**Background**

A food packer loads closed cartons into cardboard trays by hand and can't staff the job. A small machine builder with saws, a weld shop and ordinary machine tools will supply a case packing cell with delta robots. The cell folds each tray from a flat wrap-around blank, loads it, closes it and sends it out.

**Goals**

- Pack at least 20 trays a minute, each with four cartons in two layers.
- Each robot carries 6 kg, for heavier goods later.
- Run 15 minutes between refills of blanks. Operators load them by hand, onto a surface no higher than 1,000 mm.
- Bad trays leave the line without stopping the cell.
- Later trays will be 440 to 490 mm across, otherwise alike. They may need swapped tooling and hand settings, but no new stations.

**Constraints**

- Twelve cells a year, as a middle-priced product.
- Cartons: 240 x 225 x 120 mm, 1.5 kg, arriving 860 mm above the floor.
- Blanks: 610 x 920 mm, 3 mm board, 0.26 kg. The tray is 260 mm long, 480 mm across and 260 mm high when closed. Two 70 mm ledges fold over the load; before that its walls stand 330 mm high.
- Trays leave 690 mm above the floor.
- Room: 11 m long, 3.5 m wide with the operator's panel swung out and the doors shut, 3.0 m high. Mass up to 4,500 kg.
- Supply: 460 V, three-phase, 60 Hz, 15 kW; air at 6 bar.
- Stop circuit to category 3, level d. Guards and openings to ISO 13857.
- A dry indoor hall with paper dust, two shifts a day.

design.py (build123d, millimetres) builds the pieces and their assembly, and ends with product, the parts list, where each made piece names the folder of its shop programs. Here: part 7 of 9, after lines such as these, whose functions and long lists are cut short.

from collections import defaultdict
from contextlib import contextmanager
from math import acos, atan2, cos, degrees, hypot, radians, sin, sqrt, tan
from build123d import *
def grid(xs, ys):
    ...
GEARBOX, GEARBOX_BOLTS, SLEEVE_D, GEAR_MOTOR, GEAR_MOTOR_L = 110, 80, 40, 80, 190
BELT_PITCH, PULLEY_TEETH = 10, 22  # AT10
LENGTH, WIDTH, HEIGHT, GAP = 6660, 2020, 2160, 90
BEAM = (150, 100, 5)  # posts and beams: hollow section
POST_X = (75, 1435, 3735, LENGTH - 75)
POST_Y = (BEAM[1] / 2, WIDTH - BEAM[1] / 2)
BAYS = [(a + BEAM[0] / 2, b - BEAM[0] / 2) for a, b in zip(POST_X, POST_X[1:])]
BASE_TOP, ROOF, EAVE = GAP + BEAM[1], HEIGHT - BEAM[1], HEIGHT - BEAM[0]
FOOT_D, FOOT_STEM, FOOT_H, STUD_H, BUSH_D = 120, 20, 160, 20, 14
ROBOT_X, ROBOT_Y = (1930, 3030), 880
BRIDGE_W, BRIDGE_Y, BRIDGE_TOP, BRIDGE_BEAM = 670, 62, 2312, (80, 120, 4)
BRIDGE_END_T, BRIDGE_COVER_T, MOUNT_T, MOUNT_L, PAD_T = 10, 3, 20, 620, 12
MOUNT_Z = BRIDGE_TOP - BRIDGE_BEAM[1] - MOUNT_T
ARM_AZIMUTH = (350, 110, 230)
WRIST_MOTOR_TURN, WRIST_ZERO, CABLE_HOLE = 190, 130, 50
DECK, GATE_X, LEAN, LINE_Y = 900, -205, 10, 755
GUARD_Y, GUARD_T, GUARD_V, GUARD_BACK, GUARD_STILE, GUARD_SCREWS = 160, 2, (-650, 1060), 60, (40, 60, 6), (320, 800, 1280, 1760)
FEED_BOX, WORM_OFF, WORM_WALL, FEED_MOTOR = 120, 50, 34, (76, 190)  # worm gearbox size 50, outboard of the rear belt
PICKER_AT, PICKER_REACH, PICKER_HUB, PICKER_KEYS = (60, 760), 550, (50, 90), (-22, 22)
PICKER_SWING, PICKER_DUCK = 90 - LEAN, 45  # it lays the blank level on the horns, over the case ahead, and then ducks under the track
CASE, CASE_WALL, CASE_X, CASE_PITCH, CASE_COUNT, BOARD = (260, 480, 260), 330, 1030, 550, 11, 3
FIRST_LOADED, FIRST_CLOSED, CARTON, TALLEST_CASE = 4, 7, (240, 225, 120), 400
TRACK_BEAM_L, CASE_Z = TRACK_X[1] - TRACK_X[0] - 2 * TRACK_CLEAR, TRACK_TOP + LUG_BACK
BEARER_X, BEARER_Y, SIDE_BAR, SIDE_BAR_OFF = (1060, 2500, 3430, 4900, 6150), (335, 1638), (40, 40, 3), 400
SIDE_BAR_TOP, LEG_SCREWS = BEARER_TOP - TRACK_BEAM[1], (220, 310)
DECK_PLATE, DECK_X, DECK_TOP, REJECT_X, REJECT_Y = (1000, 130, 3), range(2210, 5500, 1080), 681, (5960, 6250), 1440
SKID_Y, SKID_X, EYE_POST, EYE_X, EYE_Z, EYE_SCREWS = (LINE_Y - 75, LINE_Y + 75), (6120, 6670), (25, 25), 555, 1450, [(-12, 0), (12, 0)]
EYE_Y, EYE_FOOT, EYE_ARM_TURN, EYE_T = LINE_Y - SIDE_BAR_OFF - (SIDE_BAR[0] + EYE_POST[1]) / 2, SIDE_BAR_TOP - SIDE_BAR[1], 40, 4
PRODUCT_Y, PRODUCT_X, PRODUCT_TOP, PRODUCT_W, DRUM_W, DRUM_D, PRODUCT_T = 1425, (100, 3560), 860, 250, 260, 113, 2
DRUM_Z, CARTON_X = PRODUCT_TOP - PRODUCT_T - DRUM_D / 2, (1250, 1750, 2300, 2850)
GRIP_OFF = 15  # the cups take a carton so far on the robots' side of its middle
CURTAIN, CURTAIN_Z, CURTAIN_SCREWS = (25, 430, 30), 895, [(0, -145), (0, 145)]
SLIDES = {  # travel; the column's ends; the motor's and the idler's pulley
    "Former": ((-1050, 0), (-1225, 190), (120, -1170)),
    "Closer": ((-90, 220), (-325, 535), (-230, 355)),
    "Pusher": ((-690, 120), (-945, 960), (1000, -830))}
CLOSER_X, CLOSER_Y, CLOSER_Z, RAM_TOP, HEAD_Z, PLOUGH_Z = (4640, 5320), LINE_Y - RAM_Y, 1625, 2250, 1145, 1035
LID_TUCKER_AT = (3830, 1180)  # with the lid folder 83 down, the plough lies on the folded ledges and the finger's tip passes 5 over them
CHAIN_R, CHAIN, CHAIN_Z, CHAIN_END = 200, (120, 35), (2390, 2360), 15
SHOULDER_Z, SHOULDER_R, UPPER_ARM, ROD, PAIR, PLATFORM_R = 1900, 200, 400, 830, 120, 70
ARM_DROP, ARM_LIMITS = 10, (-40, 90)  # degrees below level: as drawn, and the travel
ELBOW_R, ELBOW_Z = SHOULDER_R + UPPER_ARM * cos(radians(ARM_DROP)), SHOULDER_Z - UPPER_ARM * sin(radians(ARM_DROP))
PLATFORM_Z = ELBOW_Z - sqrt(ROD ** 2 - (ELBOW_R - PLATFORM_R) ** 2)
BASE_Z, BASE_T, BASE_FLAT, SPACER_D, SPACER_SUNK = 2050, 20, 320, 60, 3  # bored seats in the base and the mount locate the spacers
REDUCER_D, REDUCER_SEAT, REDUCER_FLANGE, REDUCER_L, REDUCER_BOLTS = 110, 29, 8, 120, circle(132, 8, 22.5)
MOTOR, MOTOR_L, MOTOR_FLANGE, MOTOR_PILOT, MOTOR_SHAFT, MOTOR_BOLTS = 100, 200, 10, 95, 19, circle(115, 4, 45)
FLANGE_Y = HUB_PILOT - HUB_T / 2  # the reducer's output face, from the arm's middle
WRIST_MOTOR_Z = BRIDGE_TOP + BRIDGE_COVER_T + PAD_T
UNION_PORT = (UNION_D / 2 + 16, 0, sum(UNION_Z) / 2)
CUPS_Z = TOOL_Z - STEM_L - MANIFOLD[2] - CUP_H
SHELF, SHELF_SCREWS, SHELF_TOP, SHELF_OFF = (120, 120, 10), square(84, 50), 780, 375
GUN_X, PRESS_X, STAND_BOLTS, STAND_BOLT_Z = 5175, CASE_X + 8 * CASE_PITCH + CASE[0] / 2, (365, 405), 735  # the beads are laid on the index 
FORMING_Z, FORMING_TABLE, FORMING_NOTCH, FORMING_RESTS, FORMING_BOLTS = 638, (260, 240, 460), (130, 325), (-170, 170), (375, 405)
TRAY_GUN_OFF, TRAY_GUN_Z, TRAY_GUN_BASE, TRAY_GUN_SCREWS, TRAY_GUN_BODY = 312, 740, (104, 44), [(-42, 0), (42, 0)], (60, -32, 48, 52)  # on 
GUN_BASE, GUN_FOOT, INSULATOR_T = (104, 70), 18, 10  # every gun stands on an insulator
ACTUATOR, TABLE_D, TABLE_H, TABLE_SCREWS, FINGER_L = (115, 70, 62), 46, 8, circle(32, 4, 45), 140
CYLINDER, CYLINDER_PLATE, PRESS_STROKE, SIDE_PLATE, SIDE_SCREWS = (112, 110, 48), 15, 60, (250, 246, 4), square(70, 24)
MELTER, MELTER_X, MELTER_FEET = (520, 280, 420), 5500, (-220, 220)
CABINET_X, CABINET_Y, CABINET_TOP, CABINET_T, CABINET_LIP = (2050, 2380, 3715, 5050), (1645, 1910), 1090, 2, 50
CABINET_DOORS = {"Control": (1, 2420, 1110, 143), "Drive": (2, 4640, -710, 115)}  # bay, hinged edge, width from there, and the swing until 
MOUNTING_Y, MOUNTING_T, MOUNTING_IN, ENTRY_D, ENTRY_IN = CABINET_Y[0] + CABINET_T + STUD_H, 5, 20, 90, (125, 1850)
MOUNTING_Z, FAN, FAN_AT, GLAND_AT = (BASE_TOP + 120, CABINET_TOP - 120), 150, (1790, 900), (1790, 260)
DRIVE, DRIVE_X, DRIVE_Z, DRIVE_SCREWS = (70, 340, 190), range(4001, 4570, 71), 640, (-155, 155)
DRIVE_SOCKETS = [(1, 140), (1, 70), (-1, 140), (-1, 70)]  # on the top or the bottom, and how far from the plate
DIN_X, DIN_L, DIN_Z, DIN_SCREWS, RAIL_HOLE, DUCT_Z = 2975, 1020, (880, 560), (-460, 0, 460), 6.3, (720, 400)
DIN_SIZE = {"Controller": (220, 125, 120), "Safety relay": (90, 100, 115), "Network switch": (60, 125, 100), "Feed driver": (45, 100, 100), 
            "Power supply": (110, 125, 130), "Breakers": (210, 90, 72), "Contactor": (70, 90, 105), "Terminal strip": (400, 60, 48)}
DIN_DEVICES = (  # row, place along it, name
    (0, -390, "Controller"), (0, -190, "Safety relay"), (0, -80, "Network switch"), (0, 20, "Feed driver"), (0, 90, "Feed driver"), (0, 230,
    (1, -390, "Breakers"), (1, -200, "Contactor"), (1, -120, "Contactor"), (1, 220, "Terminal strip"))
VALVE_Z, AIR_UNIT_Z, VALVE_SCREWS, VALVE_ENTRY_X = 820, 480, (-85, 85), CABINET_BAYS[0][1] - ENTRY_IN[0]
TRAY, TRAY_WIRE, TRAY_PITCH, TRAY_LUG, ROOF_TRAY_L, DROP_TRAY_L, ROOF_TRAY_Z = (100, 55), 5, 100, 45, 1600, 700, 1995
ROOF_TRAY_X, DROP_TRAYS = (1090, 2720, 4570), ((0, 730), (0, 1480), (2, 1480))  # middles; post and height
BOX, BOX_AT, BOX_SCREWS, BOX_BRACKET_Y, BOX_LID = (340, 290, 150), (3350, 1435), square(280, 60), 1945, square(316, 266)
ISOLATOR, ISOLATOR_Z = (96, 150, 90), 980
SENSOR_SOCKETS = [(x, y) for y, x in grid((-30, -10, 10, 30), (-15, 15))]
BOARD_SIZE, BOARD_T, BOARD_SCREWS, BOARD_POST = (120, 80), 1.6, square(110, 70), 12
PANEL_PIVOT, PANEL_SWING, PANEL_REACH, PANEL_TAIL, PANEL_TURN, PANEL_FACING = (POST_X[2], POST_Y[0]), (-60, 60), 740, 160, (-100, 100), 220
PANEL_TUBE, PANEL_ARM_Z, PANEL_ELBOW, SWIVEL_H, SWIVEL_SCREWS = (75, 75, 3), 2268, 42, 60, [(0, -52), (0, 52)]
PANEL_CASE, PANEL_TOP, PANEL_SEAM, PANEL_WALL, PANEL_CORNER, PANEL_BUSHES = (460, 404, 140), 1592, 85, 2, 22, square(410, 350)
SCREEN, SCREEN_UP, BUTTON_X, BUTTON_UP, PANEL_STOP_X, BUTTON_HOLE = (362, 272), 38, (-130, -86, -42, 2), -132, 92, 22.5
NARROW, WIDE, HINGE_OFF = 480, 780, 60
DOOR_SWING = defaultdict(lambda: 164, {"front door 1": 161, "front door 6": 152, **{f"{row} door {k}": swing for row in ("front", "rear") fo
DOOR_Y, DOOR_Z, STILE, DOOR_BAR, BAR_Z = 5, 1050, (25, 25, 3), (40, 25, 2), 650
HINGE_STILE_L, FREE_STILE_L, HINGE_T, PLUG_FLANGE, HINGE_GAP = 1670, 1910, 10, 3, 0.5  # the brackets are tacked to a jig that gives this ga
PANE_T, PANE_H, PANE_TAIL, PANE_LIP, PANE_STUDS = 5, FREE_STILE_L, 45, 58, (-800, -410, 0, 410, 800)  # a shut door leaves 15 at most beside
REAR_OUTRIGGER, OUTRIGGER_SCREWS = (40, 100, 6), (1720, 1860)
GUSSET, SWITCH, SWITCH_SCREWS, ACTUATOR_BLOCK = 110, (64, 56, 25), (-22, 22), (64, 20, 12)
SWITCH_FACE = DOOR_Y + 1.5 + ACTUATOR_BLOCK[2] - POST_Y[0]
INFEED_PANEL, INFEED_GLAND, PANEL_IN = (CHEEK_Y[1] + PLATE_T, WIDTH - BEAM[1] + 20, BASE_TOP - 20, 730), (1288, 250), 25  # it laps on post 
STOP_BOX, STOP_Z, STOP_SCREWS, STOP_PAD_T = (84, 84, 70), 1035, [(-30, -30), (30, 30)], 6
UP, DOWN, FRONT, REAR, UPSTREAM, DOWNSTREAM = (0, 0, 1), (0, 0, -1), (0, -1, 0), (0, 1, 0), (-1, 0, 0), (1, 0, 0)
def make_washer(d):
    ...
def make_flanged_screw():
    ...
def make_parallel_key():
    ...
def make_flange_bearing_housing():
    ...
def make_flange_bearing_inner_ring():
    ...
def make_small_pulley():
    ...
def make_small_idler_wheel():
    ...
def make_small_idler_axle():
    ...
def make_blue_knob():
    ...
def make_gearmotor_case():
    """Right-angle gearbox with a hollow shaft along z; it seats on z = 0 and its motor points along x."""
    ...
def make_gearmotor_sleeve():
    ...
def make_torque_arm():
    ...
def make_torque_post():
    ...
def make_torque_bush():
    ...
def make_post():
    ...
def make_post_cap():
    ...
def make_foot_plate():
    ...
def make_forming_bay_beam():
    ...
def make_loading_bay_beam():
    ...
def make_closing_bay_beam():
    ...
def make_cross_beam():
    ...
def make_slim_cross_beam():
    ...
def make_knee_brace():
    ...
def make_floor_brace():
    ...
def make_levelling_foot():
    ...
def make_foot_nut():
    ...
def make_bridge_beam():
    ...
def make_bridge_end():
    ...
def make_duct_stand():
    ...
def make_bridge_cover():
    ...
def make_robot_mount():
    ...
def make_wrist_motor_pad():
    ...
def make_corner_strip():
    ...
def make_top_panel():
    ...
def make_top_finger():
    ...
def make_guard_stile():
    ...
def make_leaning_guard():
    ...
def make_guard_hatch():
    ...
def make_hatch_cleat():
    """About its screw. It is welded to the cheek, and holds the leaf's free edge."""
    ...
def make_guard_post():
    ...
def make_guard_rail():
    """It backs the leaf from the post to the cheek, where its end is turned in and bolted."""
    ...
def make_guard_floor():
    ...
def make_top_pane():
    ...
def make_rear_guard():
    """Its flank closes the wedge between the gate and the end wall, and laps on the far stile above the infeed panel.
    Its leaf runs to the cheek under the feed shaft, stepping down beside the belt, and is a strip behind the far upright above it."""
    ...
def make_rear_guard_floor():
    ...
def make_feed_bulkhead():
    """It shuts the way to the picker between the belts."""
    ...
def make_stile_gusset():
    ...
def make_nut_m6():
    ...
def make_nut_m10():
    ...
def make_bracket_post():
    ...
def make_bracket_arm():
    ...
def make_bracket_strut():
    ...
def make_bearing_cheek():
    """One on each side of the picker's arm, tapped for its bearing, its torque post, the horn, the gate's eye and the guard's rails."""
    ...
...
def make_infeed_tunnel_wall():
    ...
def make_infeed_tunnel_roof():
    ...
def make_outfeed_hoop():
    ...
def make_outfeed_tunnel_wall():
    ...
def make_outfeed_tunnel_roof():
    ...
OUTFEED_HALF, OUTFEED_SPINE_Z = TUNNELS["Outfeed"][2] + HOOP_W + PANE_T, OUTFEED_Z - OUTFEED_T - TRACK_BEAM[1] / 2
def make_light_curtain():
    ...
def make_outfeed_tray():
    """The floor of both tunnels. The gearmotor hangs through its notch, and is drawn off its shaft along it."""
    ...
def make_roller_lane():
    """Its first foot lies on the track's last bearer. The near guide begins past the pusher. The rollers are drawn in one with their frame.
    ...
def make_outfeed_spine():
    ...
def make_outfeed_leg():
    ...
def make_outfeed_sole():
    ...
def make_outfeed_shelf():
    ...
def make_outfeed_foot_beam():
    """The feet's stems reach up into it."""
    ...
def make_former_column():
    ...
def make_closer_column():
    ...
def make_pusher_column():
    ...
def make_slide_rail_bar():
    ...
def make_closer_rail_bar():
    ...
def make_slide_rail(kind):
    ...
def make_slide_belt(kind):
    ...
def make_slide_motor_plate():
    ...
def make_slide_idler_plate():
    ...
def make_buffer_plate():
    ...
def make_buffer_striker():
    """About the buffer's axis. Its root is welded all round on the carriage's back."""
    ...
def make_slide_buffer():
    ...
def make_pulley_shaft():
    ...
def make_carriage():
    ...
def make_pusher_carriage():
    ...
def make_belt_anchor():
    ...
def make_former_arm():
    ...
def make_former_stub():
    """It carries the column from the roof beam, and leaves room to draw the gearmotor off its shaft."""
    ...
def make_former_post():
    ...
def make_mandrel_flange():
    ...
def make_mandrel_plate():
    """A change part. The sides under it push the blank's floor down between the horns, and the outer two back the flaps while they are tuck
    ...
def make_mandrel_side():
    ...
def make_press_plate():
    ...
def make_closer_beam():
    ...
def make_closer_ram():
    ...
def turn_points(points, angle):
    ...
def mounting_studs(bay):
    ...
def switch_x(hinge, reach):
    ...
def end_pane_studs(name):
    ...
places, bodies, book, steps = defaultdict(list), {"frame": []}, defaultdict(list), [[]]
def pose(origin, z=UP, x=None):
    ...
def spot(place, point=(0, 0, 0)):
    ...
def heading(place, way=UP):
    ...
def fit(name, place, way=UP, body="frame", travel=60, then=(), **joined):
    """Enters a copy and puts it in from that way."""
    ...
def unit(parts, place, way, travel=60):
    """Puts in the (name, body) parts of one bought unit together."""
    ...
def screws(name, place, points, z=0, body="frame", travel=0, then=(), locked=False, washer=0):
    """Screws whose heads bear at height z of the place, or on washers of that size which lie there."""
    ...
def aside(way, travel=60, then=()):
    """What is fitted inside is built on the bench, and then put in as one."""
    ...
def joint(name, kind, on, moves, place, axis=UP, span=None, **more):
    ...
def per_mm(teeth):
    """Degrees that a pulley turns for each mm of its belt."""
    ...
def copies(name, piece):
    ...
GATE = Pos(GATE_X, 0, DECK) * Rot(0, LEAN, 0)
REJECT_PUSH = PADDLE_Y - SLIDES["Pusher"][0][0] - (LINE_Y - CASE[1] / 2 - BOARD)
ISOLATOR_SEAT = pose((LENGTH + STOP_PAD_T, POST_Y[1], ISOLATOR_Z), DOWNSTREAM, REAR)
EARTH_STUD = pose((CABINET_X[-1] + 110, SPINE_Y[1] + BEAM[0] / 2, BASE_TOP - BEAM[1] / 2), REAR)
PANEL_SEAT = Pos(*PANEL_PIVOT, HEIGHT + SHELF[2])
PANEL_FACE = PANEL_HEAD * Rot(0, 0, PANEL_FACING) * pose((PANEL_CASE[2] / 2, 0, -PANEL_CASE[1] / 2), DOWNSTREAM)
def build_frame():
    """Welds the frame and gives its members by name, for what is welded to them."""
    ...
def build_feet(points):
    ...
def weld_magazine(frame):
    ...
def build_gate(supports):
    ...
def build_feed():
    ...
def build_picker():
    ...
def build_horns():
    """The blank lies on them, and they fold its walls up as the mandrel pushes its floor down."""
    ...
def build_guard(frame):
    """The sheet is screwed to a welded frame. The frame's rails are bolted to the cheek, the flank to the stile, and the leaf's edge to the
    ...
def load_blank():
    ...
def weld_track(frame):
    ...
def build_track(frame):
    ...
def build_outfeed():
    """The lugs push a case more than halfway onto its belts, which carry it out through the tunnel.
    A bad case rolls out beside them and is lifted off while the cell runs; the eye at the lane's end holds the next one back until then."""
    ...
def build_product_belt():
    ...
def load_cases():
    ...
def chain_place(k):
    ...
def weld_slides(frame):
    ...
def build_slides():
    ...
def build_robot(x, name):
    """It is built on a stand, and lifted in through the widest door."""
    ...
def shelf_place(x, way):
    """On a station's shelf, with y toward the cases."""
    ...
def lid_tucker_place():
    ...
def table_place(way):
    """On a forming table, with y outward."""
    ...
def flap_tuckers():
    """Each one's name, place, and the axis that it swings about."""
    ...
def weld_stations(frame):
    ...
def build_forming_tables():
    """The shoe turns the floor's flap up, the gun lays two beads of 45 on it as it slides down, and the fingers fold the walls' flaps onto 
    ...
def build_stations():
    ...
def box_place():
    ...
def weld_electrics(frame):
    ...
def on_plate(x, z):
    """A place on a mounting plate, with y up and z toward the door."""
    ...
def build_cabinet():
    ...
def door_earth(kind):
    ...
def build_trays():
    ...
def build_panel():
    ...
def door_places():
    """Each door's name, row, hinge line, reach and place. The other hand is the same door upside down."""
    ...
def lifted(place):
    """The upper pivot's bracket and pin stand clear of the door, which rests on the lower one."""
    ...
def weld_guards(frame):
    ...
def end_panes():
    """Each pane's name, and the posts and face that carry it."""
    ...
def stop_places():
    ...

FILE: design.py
def build_door(name, row, hinge, reach, door):
    width, kind, back = abs(reach), "Wide" if abs(reach) == WIDE else "Narrow", STILE[1] / 2
    inward, top = heading(door, REAR), heading(door)[2]
    ends = [door * Rot(turn, 0, 0) * Pos(0, 0, HINGE_STILE_L / 2) for turn in (0, 180)]
    shelf = pose((switch_x(hinge, reach), POST_Y[row], EAVE - SWITCH[2]), UP, (UPSTREAM if row else DOWNSTREAM))
    switch = fit("Door interlock", shelf, DOWN)
    screws("Cap screw M5x40", shelf * Rot(180, 0, 0), [(x, 0) for x in SWITCH_SCREWS])
    with aside(heading(door, FRONT), 120):
        stile = fit("Hinge stile", door * Pos(0, 0, -HINGE_STILE_L / 2), body=name)
        bars = [fit(f"{kind} door bar", door * pose((STILE[0] / 2, 0, z), DOWNSTREAM, DOWN), inward, name, weld=stile) for z in (-BAR_Z, BAR_Z)]
        free = fit("Free stile", door * Pos(width, 0, -FREE_STILE_L / 2), inward, name, weld=bars)
        fit("Door gusset", door * pose((width - STILE[0] / 2, top * 1.5, top * FREE_STILE_L / 2), (0, -top, 0)), inward, name, weld=free)
        for x, z in grid((0, width), PANE_STUDS):
            fit("Weld bush", door * pose((x, back, z), REAR), inward, name, weld=free if x else stile)
        for end in ends:
            fit("Door pivot plug", end, heading(end), name, 30, press=stile)
        block = door * pose((width - STILE[0] / 2 - GUSSET + SWITCH[0] / 2, 1.5, top * (FREE_STILE_L - ACTUATOR_BLOCK[1]) / 2), REAR)
        actuator = fit("Door actuator", block, inward, name)
        screws("Button screw M4x10", block * Rot(180, 0, 0), [(x, 0) for x in SWITCH_SCREWS], 3, name, locked=True)
        pane = door * pose((0, back + STUD_H, 0), REAR)
        fit(f"{kind} pane", pane, inward, name)
        screws("Flanged screw M6x16", pane, grid((0, width), PANE_STUDS), PANE_T, name)
    for end in ends:
        fit("Door pivot pin", lifted(end), heading(end), travel=35)
    clear = {"after": {"panel arm": PANEL_SWING[reach < 0]}} if not row and abs(hinge - PANEL_PIVOT[0]) < 200 else {}
    joint(name, "hinge", "frame", name, door, DOWN, (0, DOOR_SWING[name]), **clear)
    book["stops"].append({"joint": name, "at": 0, "between": [actuator, switch]})


def build_guards():
    fit("Entry grommet", pose((-CABINET_T, *INFEED_GLAND), UPSTREAM), UPSTREAM, travel=40)
    for name, _, x, way in end_panes():
        outside = x + way[0] * (STUD_H + PANE_T)
        fit(name, pose((outside - PANE_T * (way == DOWNSTREAM), 0, 0), DOWNSTREAM), way, travel=750 if name == "Outfeed skirt" else 20)
        screws("Flanged screw M6x16", pose((outside, 0, 0), way), [(y, z * way[0]) for y, z in end_pane_studs(name)])
    for place, _, _ in stop_places():
        seat = place * Pos(0, 0, STOP_PAD_T)
        unit([(f"Stop box {part}", "frame") for part in ("base", "lid", "button")], seat, heading(seat))
        screws("Cap screw M5x40", seat, STOP_SCREWS, STOP_BOX[2] / 2, travel=80)
    for door in door_places():
        build_door(*door)


# ---- Wiring

GREY_CABLE, MOTOR_CABLE, AIR_TUBE, GLUE_HOSE, EARTH_WIRE = "#8d9296 rubber", "#8d9296 rubber", "#c4d2e0 plastic", "black rubber", "#9bb52a plastic"
LANES = sorted(grid(range(-28, 29, 14), range(-28, 29, 14)), key=lambda p: hypot(*p))[:21]  # side by side through a grommet
TRAY_Y = (BEAM[1] + STUD_H + TRAY[0] / 2, WIDTH - BEAM[1] - STUD_H - TRAY[0] / 2)
RISER_X, OVER_TRAY, PLUG_AT = CABINET_X[2] - ENTRY_IN[0], ROOF_TRAY_Z + TRAY[1] + 45, (GEARBOX / 2 + GEAR_MOTOR_L - 28, 0, (GEARBOX + GEAR_MOTOR) / 2 + 18)
LOW, MELTER_FACE = BASE_TOP + 60, Vector(MELTER_X, sum(OUTRIGGER_SCREWS) / 2 - MELTER[1] / 2 + 20, BASE_TOP + 150)
free_lanes = defaultdict(lambda: iter(LANES))


def cable(d, finish, *corners):
    """Straight runs through the corners, with round bends. A corner is a point on the frame, or (body, point)."""
    owners, points = zip(*[(c[0], Vector(c[1])) if isinstance(tuple(c)[0], str) else ("frame", Vector(c)) for c in corners])
    through = []
    for k, (a, b) in enumerate(zip(points, points[1:])):
        way, bend = (b - a).normalized(), min(3.5 * d, (b - a).length * 0.48)
        for owner, p in ((owners[k], a + way * bend * (k > 0)), (owners[k + 1], b - way * bend * (k < len(points) - 2))):
            through.append([owner, [round(v, 1) for v in p], [round(v, 3) for v in way]])
    book["cables"].append({"d": d, "finish": finish, "through": through})


def plug(place, at=PLUG_AT, way=UP, lead=45):
    """The last two corners of a cable that ends on a plug."""
    end = Vector(spot(place, at))
    return [end + Vector(heading(place, way)) * lead, end]


def drive_socket(module, k):
    end, depth = DRIVE_SOCKETS[k]
    return Vector(DRIVE_X[module], MOUNTING_Y + MOUNTING_T + depth, DRIVE_Z + end * (DRIVE[1] / 2 - 42))


def device_face(name, dx=0, up=1, copy=0):
    """A terminal on the top (up = 1) or the bottom (up = -1) of a rail device."""
    row, x, _ = [device for device in DIN_DEVICES if device[2] == name][copy]
    return Vector(DIN_X + x + dx, MOUNTING_Y + MOUNTING_T + 25, DIN_Z[row] + up * DIN_SIZE[name][1] / 2)


def from_device(source):
    """From a socket on top of a drive, a valve or a rail device to the free room behind the cabinet's door."""
    rise = 80 if source.X > CABINET_X[2] else 40
    return [source, source + (0, 0, rise), (source.X, CABINET_Y[1] - 18, source.Z + rise)]


def out_of_the_top(source, x):
    """From the cabinet through the grommet at x in its top."""
    a, b = next(free_lanes[x])
    level, y = CABINET_TOP - 60 + b * 0.8, ENTRY_IN[1] + b
    return [source, (source.X, source.Y, level), (x + a, y, level), (x + a, y, CABINET_TOP + 70 + b)]


def over_the_roof(source, x):
    """From the cabinet up the drop tray and along the rear roof tray, which it leaves upward at x. The valves' tubes reach the drop tray along the cabinet's top."""
    if source.X > CABINET_X[1]:
        *run, (riser, y, _) = out_of_the_top(source, RISER_X)
    else:
        (a, b), run = next(free_lanes[RISER_X]), out_of_the_top(source, VALVE_ENTRY_X)
        riser, y = RISER_X + a, ENTRY_IN[1] + b
        run.append((riser, y, run[-1][2]))
    lying_y, lying_z = TRAY_Y[1] + riser - RISER_X, ROOF_TRAY_Z + 28 + (y - ENTRY_IN[1]) * 0.55
    return [*run, (riser, y, EAVE - 190), (riser, lying_y, EAVE - 90), (riser, lying_y, lying_z), (x, lying_y, lying_z), (x, lying_y, OVER_TRAY)]


def out_of_the_end(source, downstream):
    """From the cabinet through the grommet in one of its ends."""
    a, b = next(free_lanes[downstream])
    start, x = from_device(source), (CABINET_X[-1] + 70 if downstream else CABINET_X[0] - 70)
    return [*start, (source.X, start[-1][1], GLAND_AT[1] + 80 + b), (source.X, GLAND_AT[0] + a, GLAND_AT[1] + b), (x + a * (downstream - 0.5), GLAND_AT[0] + a, GLAND_AT[1] + b)]


def along_the_floor(source):
    """From the cabinet out under the last sill."""
    run = out_of_the_end(source, True)
    return [*run, (*run[-1][:2], 20), (LENGTH + 200, run[-1][1], 20)]


def valve_port(k, hand=0):
    return Vector(spot(on_plate(sum(CABINET_X[:2]) / 2, VALVE_Z), (18 * k - 63, 65, 62 + 10 * hand)))

def wire_robot(x, name, first):
    loft, floor = MOUNT_Z + MOUNT_T + 50, Pos(x, ROBOT_Y, 0)
    for k, a in enumerate(ARM_AZIMUTH):
        hole = Vector(spot(floor * Rot(0, 0, a - 120), (70, 95, 0)))
        motor = floor * Rot(0, 0, a) * Pos(SHOULDER_R, FLANGE_Y - REDUCER_L + 28 - MOTOR_L, SHOULDER_Z + MOTOR / 2 + 22)
        run = over_the_roof(drive_socket(first + k // 2, k % 2), x + 30 * k - 80)
        cable(11, MOTOR_CABLE, *run[:-1], (*run[-1][:2], loft), hole + (0, 0, loft), hole + (0, 0, BASE_Z - 35), *plug(motor, (0, 0, 0), lead=43))
    run, lying = over_the_roof(drive_socket(first + 1, 1), x + 20), BRIDGE_TOP + 25
    lead, end = plug(floor * Rot(0, 0, WRIST_MOTOR_TURN) * Pos(0, 0, WRIST_MOTOR_Z), (PLUG_AT[0], -12, PLUG_AT[2] - 9), FRONT, 38)
    cable(9, MOTOR_CABLE, *run[:-1], (*run[-1][:2], loft), (x, ROBOT_Y + 330, loft), (x, ROBOT_Y + 330, lying), (lead.X, lead.Y, lying), lead, end)
    radial, arm, rod = floor * Rot(0, 0, ARM_AZIMUTH[0]), f"{name} shoulder 1 arm", f"{name} pair 1 right rod"
    hole, run = Vector(spot(radial, (82, 107, 0))), over_the_roof(valve_port(first // 2), x + 70)
    beside = lambda share: spot(radial, (ELBOW_R + share * (PLATFORM_R - ELBOW_R) + 24, -PAIR / 2, ELBOW_Z + share * (PLATFORM_Z - ELBOW_Z) - 20))
    union = places["Rotary union stator"][first // 2 - 1]
    cable(8, AIR_TUBE, *run[:-1], (*run[-1][:2], loft), hole + (0, 0, loft), hole + (0, 0, SHOULDER_Z + 90), spot(radial, (SHOULDER_R, 45, SHOULDER_Z + 70)),
          (arm, spot(radial, (SHOULDER_R + 130, 0, SHOULDER_Z + 12))), (arm, spot(radial, (ELBOW_R + 10, 0, ELBOW_Z + 36))), (arm, spot(radial, (ELBOW_R + 60, -PAIR / 2, ELBOW_Z - 20))), (rod, beside(0.14)), (rod, beside(0.88)),
          *((f"{name} platform", p) for p in plug(union, UNION_PORT, DOWNSTREAM, 50)))


def wire_panel():
    x, y = PANEL_PIVOT
    back = lambda across, up: [("panel", spot(PANEL_FACE, (across, up, z))) for z in (-90, -45)]
    for d, source, hand, end in ((12, device_face("Network switch"), 1, (0, SCREEN_UP)), (6, device_face("Safety relay", 20), -1, (PANEL_STOP_X, BUTTON_UP))):
        lane, drop = 3900 + 12 * hand, x + 8 * hand
        cable(d, GREY_CABLE, *over_the_roof(source, lane), (lane, 1700, HEIGHT + 20), (lane, y + PANEL_TAIL + 250, HEIGHT + 20), (x + 18 * hand, y + PANEL_TAIL + 100, PANEL_ARM_Z),
              ("panel arm", (x + 18 * hand, y - PANEL_REACH, PANEL_ARM_Z)), ("panel arm", (drop, y - PANEL_REACH, PANEL_TOP + 40)), ("panel", (drop, y - PANEL_REACH, PANEL_TOP - 120)), *back(*end))
    for across in BUTTON_X:
        cable(4, GREY_CABLE, *back(across, BUTTON_UP)[::-1], *back(across, BUTTON_UP + 70))


def wire_cabinet():
    """The supply, and the wires from device to device, which lie in the upper duct."""
    face, front, lanes = MOUNTING_Y + MOUNTING_T, CABINET_Y[1] - 18, iter(grid(range(10, 56, 9), range(-20, 21, 10)))
    top, bottom = device_face, lambda name, dx=0, copy=0: device_face(name, dx, -1, copy)

    def to_the_duct(end, y, z):
        if end.X > CABINET_X[2]:
            return [*from_device(end), (CABINET_X[2], front, z), (DIN_X + DIN_L / 2 + 50, y, z)]
        off = end.Z + (20 if end.Z < z else -20)
        return [end, (end.X, end.Y, off), (end.X, face + 80, off), (end.X, face + 80, z), (end.X, y, z)]

    mains = [(10, top("Breakers", 55), top("Contactor", -15)), (10, top("Contactor", 0), top("Contactor", -20, copy=1)), (10, top("Contactor", -6, copy=1), drive_socket(1, 0)),
             (10, top("Contactor", 8, copy=1), top("Breakers", 75)), (6, top("Breakers", 95), bottom("Belt inverter")), (6, top("Breakers", 30), bottom("Power supply", -30))]
    fed = [bottom("Controller"), bottom("Safety relay", -30), bottom("Network switch", -20), top("Contactor", -30), drive_socket(0, 0), drive_socket(1, 1), Vector(CABINET_X[-1] - 30, FAN_AT[0], FAN_AT[1] + (FAN - 25) / 2)]
    switched = [(top("Contactor", 30), top("Contactor", -30, copy=1)), (top("Contactor", 30, copy=1), bottom("Feed driver")), (bottom("Feed driver", 14), bottom("Feed driver", copy=1))]
    networked = [bottom("Controller", 80), bottom("Feed driver", -14), bottom("Feed driver", -14, 1), bottom("Belt inverter", -30), drive_socket(0, 1)]
    control = [(bottom("Power supply", 30), top("Terminal strip", 180)), *((top("Terminal strip", 40 * k - 180), end) for k, end in enumerate(fed)), *switched,
               *((bottom("Safety relay", 20 * k), top("Contactor", 20, copy=k)) for k in (0, 1)), (bottom("Safety relay", 38), drive_socket(1, 1) + (12, 0, 0)), (bottom("Safety relay", -15), bottom("Controller", 100)),
               *((bottom("Network switch", 8 * k - 8), end) for k, end in enumerate(networked))]
    incoming = top("Breakers", -80)
    earth_core = (6, incoming + (0, 0, 15), top("Terminal strip", 130))  # it leaves the supply cable's sheath above the breakers
    for finish, wires in (("black rubber", mains), ("#2a4fa0 plastic", [(5, *ends) for ends in control]), (EARTH_WIRE, [earth_core])):
        for (d, a, b), (depth, dz) in zip(wires, lanes):
            cable(d, finish, *to_the_duct(a, face + depth, DUCT_Z[0] + dz), *to_the_duct(b, face + depth, DUCT_Z[0] + dz)[::-1])
    for d, k, first in ((10, 3, 1), (6, 2, 0)):  # the 650 V link and the drives' bus, from module to module
        for module in range(first, len(DRIVE_X) - 1):
            a, b = drive_socket(module, k) + (0, 11, 0), drive_socket(module + 1, k) - (0, 11, 0)
            cable(d, GREY_CABLE, a, a - (0, 0, 75), b - (0, 0, 75), b)
    studs = {bay: [Vector(x, face + 3, z) for x, z in mounting_studs(bay)] for bay in (1, 2)}
    for earth, stud in ((bottom("Terminal strip", 190), studs[1][2]), (bottom("Terminal strip", 175), studs[2][0])):
        cable(5, EARTH_WIRE, earth, earth - (0, 0, 40), (earth.X, face + 80, earth.Z - 40), (earth.X, face + 80, stud.Z), (stud.X, face + 50, stud.Z), stud)
    for kind, (bay, edge, width, _) in CABINET_DOORS.items():  # each door's earth strap hangs in a bow beside its hinges
        (lead, end), stud, x = plug(door_earth(kind), (5, 0, STUD_H + 1), lead=20), studs[bay][0 if width > 0 else 2], edge + 40 * width / abs(width)
        cable(4, EARTH_WIRE, *((f"{kind.lower()} door", p) for p in (end, lead, (x, lead.Y, lead.Z - 40))), (lead.X, lead.Y, MOUNTING_Z[0] + 120), (x, lead.Y, stud.Z), (stud.X, face + 50, stud.Z), stud)
    run, (lead, end) = out_of_the_end(top("Terminal strip", 150), True), plug(EARTH_STUD, (5, 0, STUD_H + 1), lead=60)
    cable(6, EARTH_WIRE, *run, (lead.X, run[-1][1], run[-1][2] - 20), lead, end)
    run, (x, y, z) = out_of_the_end(incoming, True), spot(ISOLATOR_SEAT, (0, -ISOLATOR[1] / 2, ISOLATOR[2] / 2))
    cable(18, "black rubber", *run, (*run[-1][:2], 40), (x, run[-1][1], 40), (x, y - 22, 400), (x, y - 22, z))
    cable(18, "black rubber", (x, y + 22, z), (x, y + 22, 10), (x + 300, y + 22, 10))
    air = lambda *at: Vector(spot(on_plate(sum(CABINET_X[:2]) / 2, AIR_UNIT_Z), at))
    bank = Vector(spot(on_plate(sum(CABINET_X[:2]) / 2, VALVE_Z), (-74, 0, 24)))
    cable(12, AIR_TUBE, air(-72, 0, 40), air(-125, 0, 40), bank + (50, 0, 0), bank)
    bend = air(120, 0, 40)
    run = out_of_the_end(bend, False)[-2:]
    cable(12, AIR_TUBE, air(72, 0, 40), bend, (bend.X, GLAND_AT[0], GLAND_AT[1] + 130), *run, (*run[-1][:2], 8), (run[-1][0], WIDTH, 8))
    *run, (_, y, z) = out_of_the_end(top("Safety relay", -38), False)
    dump, x = air(-38, 90, 40), CABINET_X[1] - 60
    cable(5, GREY_CABLE, *run, (x, y, z), (x, y, dump.Z + 60), dump + (0, 0, 60), dump)


def wire_motors():
    for case, socket in zip(places["Slide gearmotor case"], ((6, 0), (7, 0), (7, 1), (8, 0))):
        lead, end = plug(case)
        run = over_the_roof(drive_socket(*socket), min(round(lead.X / 100) * 100 + 20, ROOF_TRAY_X[2] + 750))
        x, y, z = run[-1]
        cable(11, MOTOR_CABLE, *run, *([(x, y - 130, z), (x, y - 130, lead.Z)] if lead.Z < HEIGHT else [(x, y - 130, z + 130), (lead.X, y - 230, HEIGHT + 50), (lead.X, lead.Y + 200, HEIGHT + 50)]), lead, end)
    (picker, track), y = places["Servo gearmotor case"], INFEED_GLAND[0]
    run, (lead, end) = out_of_the_end(drive_socket(6, 1), False), plug(picker, lead=90)
    cable(11, MOTOR_CABLE, *run, (run[-1][0] - 150, y + 20, LOW), (lead.X + 150, y + 20, LOW), (lead.X, lead.Y, LOW + 100), lead, end)
    run, (lead, end) = out_of_the_end(drive_socket(8, 1), True), plug(track)
    cable(11, MOTOR_CABLE, *run, (run[-1][0], y, LOW), (lead.X, y, LOW), (lead.X, lead.Y, LOW), lead, end)
    (lead, end), (near, far) = (plug(places[f"{kind} gearmotor case"][0], (FEED_BOX / 2 + FEED_MOTOR[1], -WORM_OFF, GEARBOX / 2), DOWNSTREAM, 90) for kind in ("Feed", "Outfeed"))
    run = out_of_the_end(device_face("Feed driver"), False)
    cable(8, MOTOR_CABLE, *run, (run[-1][0] - 150, y, LOW), (lead.X, y, LOW), lead, end)
    cable(8, MOTOR_CABLE, *along_the_floor(device_face("Feed driver", copy=1)), (near.X, near.Y, 20), near, far)
    run = out_of_the_top(device_face("Belt inverter"), CABINET_X[2] + ENTRY_IN[0])
    x, y = PRODUCT_X[1], PRODUCT_Y + DRUM_END - 22
    cable(8, MOTOR_CABLE, *run, (x, y, run[-1][2]), (x, y, DRUM_Z + 17.5))


def air_tube(source, lane, *rest):
    """From the valves, low along the rear of the track, to the first of the further corners."""
    run, (x, y, _) = out_of_the_end(source, False), rest[0]
    back, level = 1330 - 10 * lane, LOW + 30 + 4 * lane
    cable(8, AIR_TUBE, *run, (run[-1][0], back, level), (x, back, level), *[(x, y, level)] * (abs(y - back) > 60), *rest)


def to_sensor_box(box, socket, *rest):
    """From a socket of a sensor box, low along the front of the track, to the first of the further corners."""
    (near, end), (x, y, _) = plug(places["Sensor box"][box], (*SENSOR_SOCKETS[socket], 38)), rest[0]
    level = LOW + 110 + 6 * socket
    cable(4, GREY_CABLE, end, near, (near.X + (60 if x > near.X else -60), near.Y, level), (x, near.Y, level), *[(x, y, level)] * (abs(y - near.Y) > 40), *rest)


def wire_stations():
    hub, fitting = pose((PICKER_AT[0], LINE_Y + 25, PICKER_AT[1]), REAR, heading(GATE)), places["Push-in fitting"][0]
    air_tube(valve_port(0), 0, spot(hub, (-250, 130, 0)), *(("picker", p) for p in (spot(hub, (50, 45, 0)), spot(hub, (PICKER_REACH - 250, -PICKER_FACE - 10, 0)), *plug(fitting, (0, 0, 20), lead=60))))
    for k, (_, place, _) in enumerate(flap_tuckers()):
        for hand in (-1, 1):  # a tube to each side of the piston; one valve works both fingers of a side
            air_tube(valve_port(3 + k // 2, hand * (0.5 + k % 2)), 2 * k + 1 + (hand > 0), *plug(place, (20 * hand, ACTUATOR[1] / 2, 38), REAR, 165))
        to_sensor_box(0, 4 + k, *plug(place, (45, ACTUATOR[1] / 2, 14), REAR, 165))
    for k, way in enumerate((FRONT, REAR)):
        for hand in (-1, 1):
            air_tube(valve_port(5 + k, hand), 2 * k + 1 + (hand > 0), *plug(shelf_place(PRESS_X, way), (20 * hand, -CYLINDER[1] / 2, 38), FRONT, 60))
        to_sensor_box(1, 4 + k, *plug(shelf_place(PRESS_X, way), (45, -CYLINDER[1] / 2, 14), FRONT, 60))
        under = Vector(spot(table_place(way), (0, TRAY_GUN_OFF + TRAY_GUN_BODY[2] - 12, TRAY_GUN_Z + INSULATOR_T + GUN_FOOT - FORMING_Z)))
        guns = ([Vector(spot(shelf_place(GUN_X, way), (0, -35, 80)))], [Vector(under.X, under.Y, SIDE_BAR_TOP + 30), under])
        for j, ends in enumerate(guns):  # a heated hose, and the cable for the gun's heater and valve
            for d, finish, beside in ((22, GLUE_HOSE, 0), (7, GREY_CABLE, 20)):
                start, off = MELTER_FACE + (60 * (2 * j + k) - 150 + beside, 0, 40 * j + beside), LINE_Y + way[1] * (SHELF_OFF + 160)
                cable(d, finish, start, (start.X, off, start.Z), (ends[0].X + beside, off, start.Z), (ends[0].X + beside, off, ends[0].Z), *(end + (beside, 0, 0) for end in ends))
    air_tube(valve_port(7) - (0, 38, 10), 9, MELTER_FACE + (120, -120, 0), MELTER_FACE + (120, 0, 0))
    for d, source in ((10, device_face("Breakers")), (6, device_face("Controller", 80)), (5, device_face("Safety relay", 42))):
        run = out_of_the_end(source, True)
        cable(d, GREY_CABLE, *run, (MELTER_X - MELTER[0] / 2 + 65, *run[-1][1:]))
    chain, bow, inside = chain_place(0), CHAIN_Z[0] - HEIGHT, CHAIN_R - CHAIN[1] / 2
    for hand in (-1, 0, 1):  # the lid tucker's two tubes, and its reed switches between them
        x, y, hung = 4400 + 12 * hand, 20 * hand, 10 * hand - 56
        arc = [spot(chain, (-inside * cos(radians(a)), y, bow + inside * sin(radians(a)))) for a in range(0, 181, 30)]
        cable(8 if hand else 4, AIR_TUBE if hand else GREY_CABLE, *over_the_roof(valve_port(7, hand) if hand else device_face("Controller", -40), x), (x, 1650, OVER_TRAY), (x, 1500, EAVE),
              spot(chain, (-inside, y, EAVE - HEIGHT)), *arc, spot(chain, (inside, y, -70)), ("lid folder", spot(chain, (inside, hung, -330))), ("lid folder", spot(chain, (inside, hung, LID_TUCKER_AT[1] + 120 - HEIGHT))),
              *(("lid folder", p) for p in plug(lid_tucker_place(), (y, ACTUATOR[1] / 2, 30 - 10 * hand), REAR, 85)))
    fused, control_entry = from_device(device_face("Terminal strip", 100)), CABINET_X[1] + ENTRY_IN[0]
    for k, ((*start, source), entry) in enumerate((([device_face("Controller")], control_entry), (fused, control_entry), ([valve_port(2) - (0, 38, 10)], VALVE_ENTRY_X))):
        run, gland = [*start, *out_of_the_top(Vector(source), entry)], Vector(spot(box_place(), (40 * k - 40, -BOX[1] / 2, 40)))
        cable(8, GREY_CABLE, *run, (gland.X, gland.Y, run[-1][2]), gland + (0, 0, 60), spot(box_place(), (30 * k - 30, -BOARD_SIZE[1] / 2 + 6, 3 + BOARD_POST + BOARD_T)))


def wire_sensors():
    for j in (0, 1):
        run = over_the_roof(device_face("Safety relay", 20 * j - 10), 320)
        switches = sorted((Vector(spot(place, (0, SWITCH[1] + SWITCH_FACE, 12))) for place in places["Door interlock"][8 * j:8 * j + 8]), key=lambda p: p.X)
        inward = Vector(0, 1 - 2 * j, 0) * 36
        cable(6, GREY_CABLE, *run, (320, run[-1][1] - 100, OVER_TRAY), (320, run[-1][1] - 100, EAVE - 45), switches[0] + inward - (100, 0, 33), switches[0] + inward / 2, switches[0])
        for a, b in zip(switches, switches[1:]):
            cable(5, GREY_CABLE, a + (20, 0, 0), a + inward + (20, 0, 0), b + inward - (20, 0, 0), b - (20, 0, 0))
    for (place, i, j), k in zip(stop_places(), (-1, 0, 1)):
        box, run, inward = Vector(spot(place, (0, 0, STOP_PAD_T + 15))), out_of_the_end(device_face("Safety relay", 30 * k + 5), i > 0), Vector(0, 1 - 2 * j, 0)
        beside, x = box + inward * (BEAM[1] + GUARD_STILE[1]) / 2, min(POST_X[i] + 30, BAYS[2][1] - 20)
        across = max(x, 200)  # clear of the picker's cheeks
        cable(6, GREY_CABLE, *run, (run[-1][0] + (150 if i else -150), 1600, LOW - 30), (across, 1600, LOW - 30), (across, beside.Y, LOW - 30), (x, beside.Y, LOW + 60), (x, beside.Y, STOP_Z), beside, box + inward * STOP_BOX[0] / 2)
    first, second = (plug(place, (*SENSOR_SOCKETS[0], 38)) for place in places["Sensor box"])
    run, y = out_of_the_end(device_face("Controller", 40), False), first[0].Y
    cable(7, GREY_CABLE, *run, (run[-1][0] - 100, y, LOW), (first[0].X, y, LOW), *first)
    cable(7, GREY_CABLE, *plug(places["Sensor box"][0], (*SENSOR_SOCKETS[1], 38))[::-1], (BEARER_X[0] + 150, y, LOW), (BEARER_X[2] - 150, y, LOW), *second)
    gate, former, *others, lane = (plug(eye, (0, -5, 6), FRONT, 35) for eye in places["Photo eye"])
    to_sensor_box(0, 2, gate[0] - (0, 120, 0), *gate)
    beside = Vector(EYE_X - EYE_POST[0] / 2 - 4, EYE_Y, EYE_Z - 200)
    to_sensor_box(0, 3, beside, (beside.X - 25, former[0].Y - 20, beside.Z + 60), former[0] + (0, -20, 0), *former)
    for socket, (lead, end) in zip((6, 7, 2, 3), others):
        to_sensor_box(1, socket, lead + (0, 8 * (socket == 7), 0), end)
    cable(4, GREY_CABLE, *along_the_floor(device_face("Controller", 60)), (lane[0].X, lane[0].Y, 20), *lane)
    for k, bar in enumerate(places["Light curtain"]):
        (lead, end), behind = plug(bar, (0, CURTAIN[1] / 2, CURTAIN[2] - 8), REAR, 60 + 8 * k), REJECT_Y + OUTFEED_HALF + 25
        cable(6, GREY_CABLE, *along_the_floor(device_face("Safety relay", 8 * k - 28)), (lead.X - 10 * k, behind, 20), (lead.X - 10 * k, behind, lead.Z), lead, end)


def wire_machine():
    wire_cabinet()
    wire_panel()
    for k, x in enumerate(ROBOT_X):
        wire_robot(x, f"robot {k + 1}", 2 * k + 2)
    wire_motors()
    wire_stations()
    wire_sensors()


def arm_angles(dx, dy, z):
    """The three shoulder angles, from the pose as drawn, that put the platform dx and dy off centre at height z."""
    for u, t in (turn_points([(dx, dy)], -a)[0] for a in ARM_AZIMUTH):
        u, v = u + PLATFORM_R - SHOULDER_R, SHOULDER_Z - z
        yield round(degrees(atan2(v, u) - acos((u ** 2 + t ** 2 + v ** 2 + UPPER_ARM ** 2 - ROD ** 2) / (2 * UPPER_ARM * hypot(u, v)))) - ARM_DROP, 1)


def robots_to(place, cups_z, wrist):
    angles = list(arm_angles(*place, cups_z - CUPS_Z))
    return {f"robot {n} {axis}": value for n in (1, 2) for axis, value in (*((f"shoulder {k + 1}", a) for k, a in enumerate(angles)), ("wrist", wrist))}


def show():
    pick, (x, y) = (CARTON_X[1] - ROBOT_X[0], PRODUCT_Y - GRIP_OFF - ROBOT_Y), (CASE_X + CASE_PITCH + CASE[0] / 2 - ROBOT_X[0], LINE_Y - ROBOT_Y)
    top, floor, high, home = PRODUCT_TOP + CARTON[2] + 1, CASE_Z + BOARD + CARTON[2] + 1, CASE_Z + CASE_WALL + CARTON[2] + 5, CASE_Z + CASE_WALL + 60
    presses = lambda shut: {"top press": (CASE_Z + CASE[2] + 0.5 - PLOUGH_Z) * shut, **{f"{row} side press": (PRESS_STROKE - 3.5 - BOARD) * shut for row in ("front", "rear")}}
    tuckers = lambda angle: {name: angle for name, _, _ in flap_tuckers()}
    layer = (x, y + CARTON[1] / 2 + GRIP_OFF)
    return [{"move": {**robots_to((60, pick[1] - 120), home, 140), "magazine feed": 90, "picker": PICKER_SWING, "product belt": 360, "lid folder": 150, **presses(1)}, "seconds": 0.8},
            {"move": {**robots_to(pick, top, 140), "former": -600, "lid tucker": 90, "reject pusher": SLIDES["Pusher"][0][0] + 2, "reject": REJECT_PUSH - 1}, "seconds": 0.7},
            {"move": {**robots_to((x, 240), high, 140), "picker": PICKER_SWING + PICKER_DUCK, "former": SLIDES["Former"][0][0] + 3, "lid folder": 60, "reject pusher": 0}, "seconds": 0.8},
            {"move": {**robots_to(layer, high, -40), **presses(0), **tuckers(90), "lid tucker": 0}, "seconds": 0.5},
            {"move": {**robots_to(layer, floor, -40), "former": 0}, "seconds": 0.8},
            {"move": robots_to(layer, home, -40), "seconds": 0.5},
            {"move": {**robots_to((0, 0), home, 0), "product belt": 720, "outfeed shaft": round(CASE_PITCH * per_mm(PULLEY_TEETH)), "outfeed": CASE_PITCH, "case track": CASE_PITCH}, "seconds": 1.2},
            {"move": {**presses(1), **tuckers(0)}, "seconds": 0.3},
            {"move": {"picker": 0}, "seconds": 0.6}]


if __name__ == "__main__":
    frame = build_frame()
    screw_supports = weld_magazine(frame)
    weld_track(frame)
    weld_slides(frame)
    weld_stations(frame)
    weld_electrics(frame)
    fit("Station shelf", PANEL_SEAT * Pos(0, 0, -SHELF[2]), weld="Post cap-5")
    weld_guards(frame)
    build_feet(grid(POST_X, POST_Y))
    build_feed()
    build_guard(frame)
    build_picker()
    build_gate(screw_supports)
    load_blank()
    build_track(frame)
    build_forming_tables()
    build_horns()
    load_cases()
    build_slides()
    build_product_belt()
    for k, x in enumerate(ROBOT_X):
        build_robot(x, f"robot {k + 1}")
    build_stations()
    build_cabinet()
    build_trays()
    build_panel()
    build_guards()
    build_outfeed()
    wire_machine()
    assembly = Compound(children=[
        *copies("Parallel key", make_parallel_key()),  # Parallel key
        *copies("Flange bearing housing", make_flange_bearing_housing()),  # Flange bearing housing
        *copies("Flange bearing inner ring", make_flange_bearing_inner_ring()),  # Flange bearing inner ring
        *copies("Small pulley", make_small_pulley()),  # Small pulley
        *copies("Small idler wheel", make_small_idler_wheel()),  # Small idler wheel
        *copies("Small idler axle", make_small_idler_axle()),  # Small idler axle
        *copies("Blue knob", make_blue_knob()),  # Blue knob
        *copies("Washer M8", make_washer(8)),  # Washer M8
        *copies("Washer M10", make_washer(10)),  # Washer M10
        *copies("Flanged screw M6x16", make_flanged_screw()),  # Flanged screw M6x16
        *copies("Post", make_post()),  # Post
        *copies("Post cap", make_post_cap()),  # Post cap
        *copies("Foot plate", make_foot_plate()),  # Foot plate
        *copies("Forming bay beam", make_forming_bay_beam()),  # Forming bay beam
        *copies("Loading bay beam", make_loading_bay_beam()),  # Loading bay beam
        *copies("Closing bay beam", make_closing_bay_beam()),  # Closing bay beam
        *copies("Cross beam", make_cross_beam()),  # Cross beam
        *copies("Slim cross beam", make_slim_cross_beam()),  # Slim cross beam
        *copies("Knee brace", make_knee_brace()),  # Knee brace
        *copies("Floor brace", make_floor_brace()),  # Floor brace
        *copies("Levelling foot", make_levelling_foot()),  # Levelling foot
        *copies("Foot nut", make_foot_nut()),  # Foot nut
        *copies("Bridge beam", make_bridge_beam()),  # Bridge beam
        *copies("Bridge end", make_bridge_end()),  # Bridge end
        *copies("Duct stand", make_duct_stand()),  # Duct stand
        *copies("Bridge cover", make_bridge_cover()),  # Bridge cover
        *copies("Robot mount", make_robot_mount()),  # Robot mount
        *copies("Wrist motor pad", make_wrist_motor_pad()),  # Wrist motor pad
        *copies("Corner strip", make_corner_strip()),  # Corner strip
        *copies("Top panel", make_top_panel()),  # Top panel
        *copies("Top finger", make_top_finger()),  # Top finger
        *copies("Guard stile", make_guard_stile()),  # Guard stile
        *copies("Stile gusset", make_stile_gusset()),  # Stile gusset
        *copies("Leaning guard", make_leaning_guard()),  # Leaning guard
        *copies("Guard hatch", make_guard_hatch()),  # Guard hatch
        *copies("Hatch cleat", make_hatch_cleat()),  # Hatch cleat
        *copies("Guard post", make_guard_post()),  # Guard post
        *copies("Guard rail", make_guard_rail()),  # Guard rail
        *copies("Guard floor", make_guard_floor()),  # Guard floor
        *copies("Top pane", make_top_pane()),  # Top pane
        *copies("Rear guard", make_rear_guard()),  # Rear guard
        *copies("Rear guard floor", make_rear_guard_floor()),  # Rear guard floor
        *copies("Feed bulkhead", make_feed_bulkhead()),  # Feed bulkhead
        *copies("Nut M6", make_nut_m6()),  # Nut M6
        *copies("Nut M10", make_nut_m10()),  # Nut M10
        *copies("Bracket post", make_bracket_post()),  # Bracket post
        *copies("Bracket arm", make_bracket_arm()),  # Bracket arm
        *copies("Bracket strut", make_bracket_strut()),  # Bracket strut
        *copies("Bearing cheek", make_bearing_cheek()),  # Bearing cheek
        *copies("Gate table", make_gate_table()),  # Gate table
        *copies("Outrigger", make_outrigger()),  # Outrigger
        *copies("Gate rib", make_gate_rib()),  # Gate rib
        *copies("Foot base", make_foot_base()),  # Foot base
        *copies("Screw support", make_screw_support()),  # Screw support
        *copies("Screw bush", make_screw_bush()),  # Screw bush
        *copies("Lead screw", make_lead_screw()),  # Lead screw
        *copies("Lead screw nut", make_lead_screw_nut()),  # Lead screw nut
        *copies("Thrust collar", make_thrust_collar()),  # Thrust collar
        *copies("Handwheel", make_handwheel()),  # Handwheel
        *copies("Gate rail", make_gate_rail()),  # Gate rail
        *copies("Guide block", make_guide_block()),  # Guide block
        *copies("Gate slide", make_gate_slide()),  # Gate slide
        *copies("Nut hanger", make_nut_hanger()),  # Nut hanger
        *copies("Upright foot", make_upright_foot()),  # Upright foot
        *copies("Gate upright", make_gate_upright()),  # Gate upright
        *copies("Outer upright", make_outer_upright()),  # Outer upright
        *copies("Slot nut", make_slot_nut()),  # Slot nut
        *copies("Rail clamp", make_rail_clamp()),  # Rail clamp
        *copies("Long guide rail", make_long_guide_rail()),  # Long guide rail
        *copies("Top guide rail", make_top_guide_rail()),  # Top guide rail
        *copies("Near guide rail", make_near_guide_rail()),  # Near guide rail
        *copies("Rail spacer", make_rail_spacer()),  # Rail spacer
        *copies("Gate finger", make_gate_finger()),  # Gate finger
        *copies("Format stop", make_format_stop()),  # Format stop
        *copies("Feed beam", make_feed_beam()),  # Feed beam
        *copies("Nose plate", make_nose_plate()),  # Nose plate
        *copies("Feed support", make_feed_support()),  # Feed support
        *copies("Feed drive plate", make_feed_drive_plate()),  # Feed drive plate
        *copies("Pulley cover", make_pulley_cover()),  # Pulley cover
        *copies("Beam clamp", make_beam_clamp()),  # Beam clamp

        *copies("Feed shaft", make_feed_shaft()),  # Feed shaft
        *copies("Feed gearmotor case", make_feed_gearmotor_case()),  # Feed gearmotor case
        *copies("Feed gearmotor sleeve", make_gearmotor_sleeve()),  # Feed gearmotor sleeve
        *copies("Feed belt", make_feed_belt()),  # Feed belt
        *copies("Blank", make_blank()),  # Blank
        *copies("Picker shaft", make_picker_shaft()),  # Picker shaft
        *copies("Picker arm", make_picker_arm()),  # Picker arm
        *copies("Picker hub", make_picker_hub()),  # Picker hub
        *copies("Picker pad", make_picker_pad()),  # Picker pad
        *copies("Horn arm", make_horn_arm()),  # Horn arm
        *copies("Trailing horn", make_trailing_horn()),  # Trailing horn
        *copies("Leading horn", make_leading_horn()),  # Leading horn
        *copies("Horn foot", make_horn_foot()),  # Horn foot
        *copies("Horn bracket", make_horn_bracket()),  # Horn bracket
        *copies("Servo gearmotor case", make_gearmotor_case()),  # Servo gearmotor case
        *copies("Servo gearmotor sleeve", make_gearmotor_sleeve()),  # Servo gearmotor sleeve
        *copies("Torque arm", make_torque_arm()),  # Torque arm
        *copies("Torque post", make_torque_post()),  # Torque post
        *copies("Torque bush", make_torque_bush()),  # Torque bush
        *copies("Track leg", make_track_leg()),  # Track leg
        *copies("Track bearer", make_track_bearer()),  # Track bearer
        *copies("Track beam", make_track_beam()),  # Track beam
        *copies("Wear strip", make_wear_strip()),  # Wear strip
        *copies("Side bar", make_side_bar()),  # Side bar
        *copies("Tail plate", make_tail_plate()),  # Tail plate
        *copies("Head plate", make_head_plate()),  # Head plate
        *copies("Head shaft", make_head_shaft()),  # Head shaft
        *copies("Track pulley", make_track_pulley()),  # Track pulley
        *copies("Track idler wheel", make_track_idler_wheel()),  # Track idler wheel
        *copies("Track idler axle", make_track_idler_axle()),  # Track idler axle
        *copies("Lug belt", make_lug_belt()),  # Lug belt
        *copies("Lug row", make_lug_row()),  # Lug row
        *copies("Deck plate", make_deck_plate()),  # Deck plate
        *copies("Short deck plate", make_short_deck_plate()),  # Short deck plate
        *copies("Reject tray", make_reject_tray()),  # Reject tray
        *copies("Guide stand", make_guide_stand()),  # Guide stand
        *copies("Guide arm", make_guide_arm()),  # Guide arm
        *copies("Front guide", make_front_guide()),  # Front guide
        *copies("Rear guide", make_rear_guide()),  # Rear guide
        *copies("Forming shoe", make_forming_shoe()),  # Forming shoe
        *copies("Outfeed skid", make_outfeed_skid()),  # Outfeed skid
        *copies("Skid leg", make_skid_leg()),  # Skid leg
        *copies("Skid strip", make_skid_strip()),  # Skid strip
        *copies("Eye post", make_eye_post()),  # Eye post
        *copies("Eye arm", make_eye_arm()),  # Eye arm
        *copies("Eye stand", make_eye_stand()),  # Eye stand
        *copies("Photo eye", make_photo_eye()),  # Photo eye
        *copies("Open case", make_open_case()),  # Open case
        *copies("Closed case", make_closed_case()),  # Closed case
        *copies("Carton", make_carton()),  # Carton
        *copies("Packed load", make_case_load()),  # Packed load
        *copies("Conveyor side", make_conveyor_side()),  # Conveyor side
        *copies("Drum plate", make_drum_plate()),  # Drum plate
        *copies("Lane pad", make_lane_pad()),  # Lane pad
        *copies("Lane guide", make_lane_guide()),  # Lane guide
        *copies("Carton stop", make_carton_stop()),  # Carton stop
        *copies("Dead plate", make_dead_plate()),  # Dead plate
        *copies("Conveyor bed", make_conveyor_bed()),  # Conveyor bed
        *copies("Conveyor foot", make_conveyor_foot()),  # Conveyor foot
        *copies("Drum motor axle", make_drum_axle(DRUM_D - 18)),  # Drum motor axle
        *copies("Drum motor shell", make_drum_shell()),  # Drum motor shell
        *copies("Tail drum axle", make_drum_axle(45)),  # Tail drum axle
        *copies("Tail drum shell", make_drum_shell()),  # Tail drum shell
        *copies("Product belt", make_product_belt()),  # Product belt
        *copies("Infeed hoop", make_infeed_hoop()),  # Infeed hoop
        *copies("Infeed tunnel wall", make_infeed_tunnel_wall()),  # Infeed tunnel wall
        *copies("Infeed tunnel roof", make_infeed_tunnel_roof()),  # Infeed tunnel roof
        *copies("Outfeed tunnel wall", make_outfeed_tunnel_wall()),  # Outfeed tunnel wall
        *copies("Outfeed tunnel roof", make_outfeed_tunnel_roof()),  # Outfeed tunnel roof
        *copies("Outfeed hoop", make_outfeed_hoop()),  # Outfeed hoop
        *copies("Outfeed tray", make_outfeed_tray()),  # Outfeed tray
        *copies("Roller lane", make_roller_lane()),  # Roller lane
        *copies("Light curtain", make_light_curtain()),  # Light curtain
        *copies("Outfeed spine", make_outfeed_spine()),  # Outfeed spine
        *copies("Outfeed leg", make_outfeed_leg()),  # Outfeed leg
        *copies("Outfeed sole", make_outfeed_sole()),  # Outfeed sole
        *copies("Outfeed shelf", make_outfeed_shelf()),  # Outfeed shelf
        *copies("Outfeed foot beam", make_outfeed_foot_beam()),  # Outfeed foot beam
        *copies("Outfeed gearmotor case", make_feed_gearmotor_case()),  # Outfeed gearmotor case
        *copies("Outfeed gearmotor sleeve", make_gearmotor_sleeve()),  # Outfeed gearmotor sleeve
        *copies("Former column", make_former_column()),  # Former column
        *copies("Slide rail bar", make_slide_rail_bar()),  # Slide rail bar
        *copies("Closer column", make_closer_column()),  # Closer column
        *copies("Closer rail bar", make_closer_rail_bar()),  # Closer rail bar
        *copies("Pusher column", make_pusher_column()),  # Pusher column
        *copies("Slide rail", make_slide_rail("Former")),  # Slide rail
        *copies("Closer rail", make_slide_rail("Closer")),  # Closer rail
        *copies("Former belt", make_slide_belt("Former")),  # Former belt
        *copies("Closer belt", make_slide_belt("Closer")),  # Closer belt
        *copies("Pusher belt", make_slide_belt("Pusher")),  # Pusher belt
        *copies("Slide motor plate", make_slide_motor_plate()),  # Slide motor plate
        *copies("Slide idler plate", make_slide_idler_plate()),  # Slide idler plate
        *copies("Buffer plate", make_buffer_plate()),  # Buffer plate
        *copies("Buffer striker", make_buffer_striker()),  # Buffer striker
        *copies("Slide buffer", make_slide_buffer()),  # Slide buffer
        *copies("Pulley shaft", make_pulley_shaft()),  # Pulley shaft
        *copies("Carriage", make_carriage()),  # Carriage
        *copies("Pusher carriage", make_pusher_carriage()),  # Pusher carriage
        *copies("Belt anchor", make_belt_anchor()),  # Belt anchor
        *copies("Slide gearmotor case", make_gearmotor_case()),  # Slide gearmotor case
        *copies("Slide gearmotor sleeve", make_gearmotor_sleeve()),  # Slide gearmotor sleeve
        *copies("Former arm", make_former_arm()),  # Former arm
        *copies("Former stub", make_former_stub()),  # Former stub
        *copies("Former post", make_former_post()),  # Former post
        *copies("Mandrel flange", make_mandrel_flange()),  # Mandrel flange
        *copies("Mandrel plate", make_mandrel_plate()),  # Mandrel plate
        *copies("Mandrel side", make_mandrel_side()),  # Mandrel side
        *copies("Press plate", make_press_plate()),  # Press plate
        *copies("Closer beam", make_closer_beam()),  # Closer beam
        *copies("Closer ram", make_closer_ram()),  # Closer ram
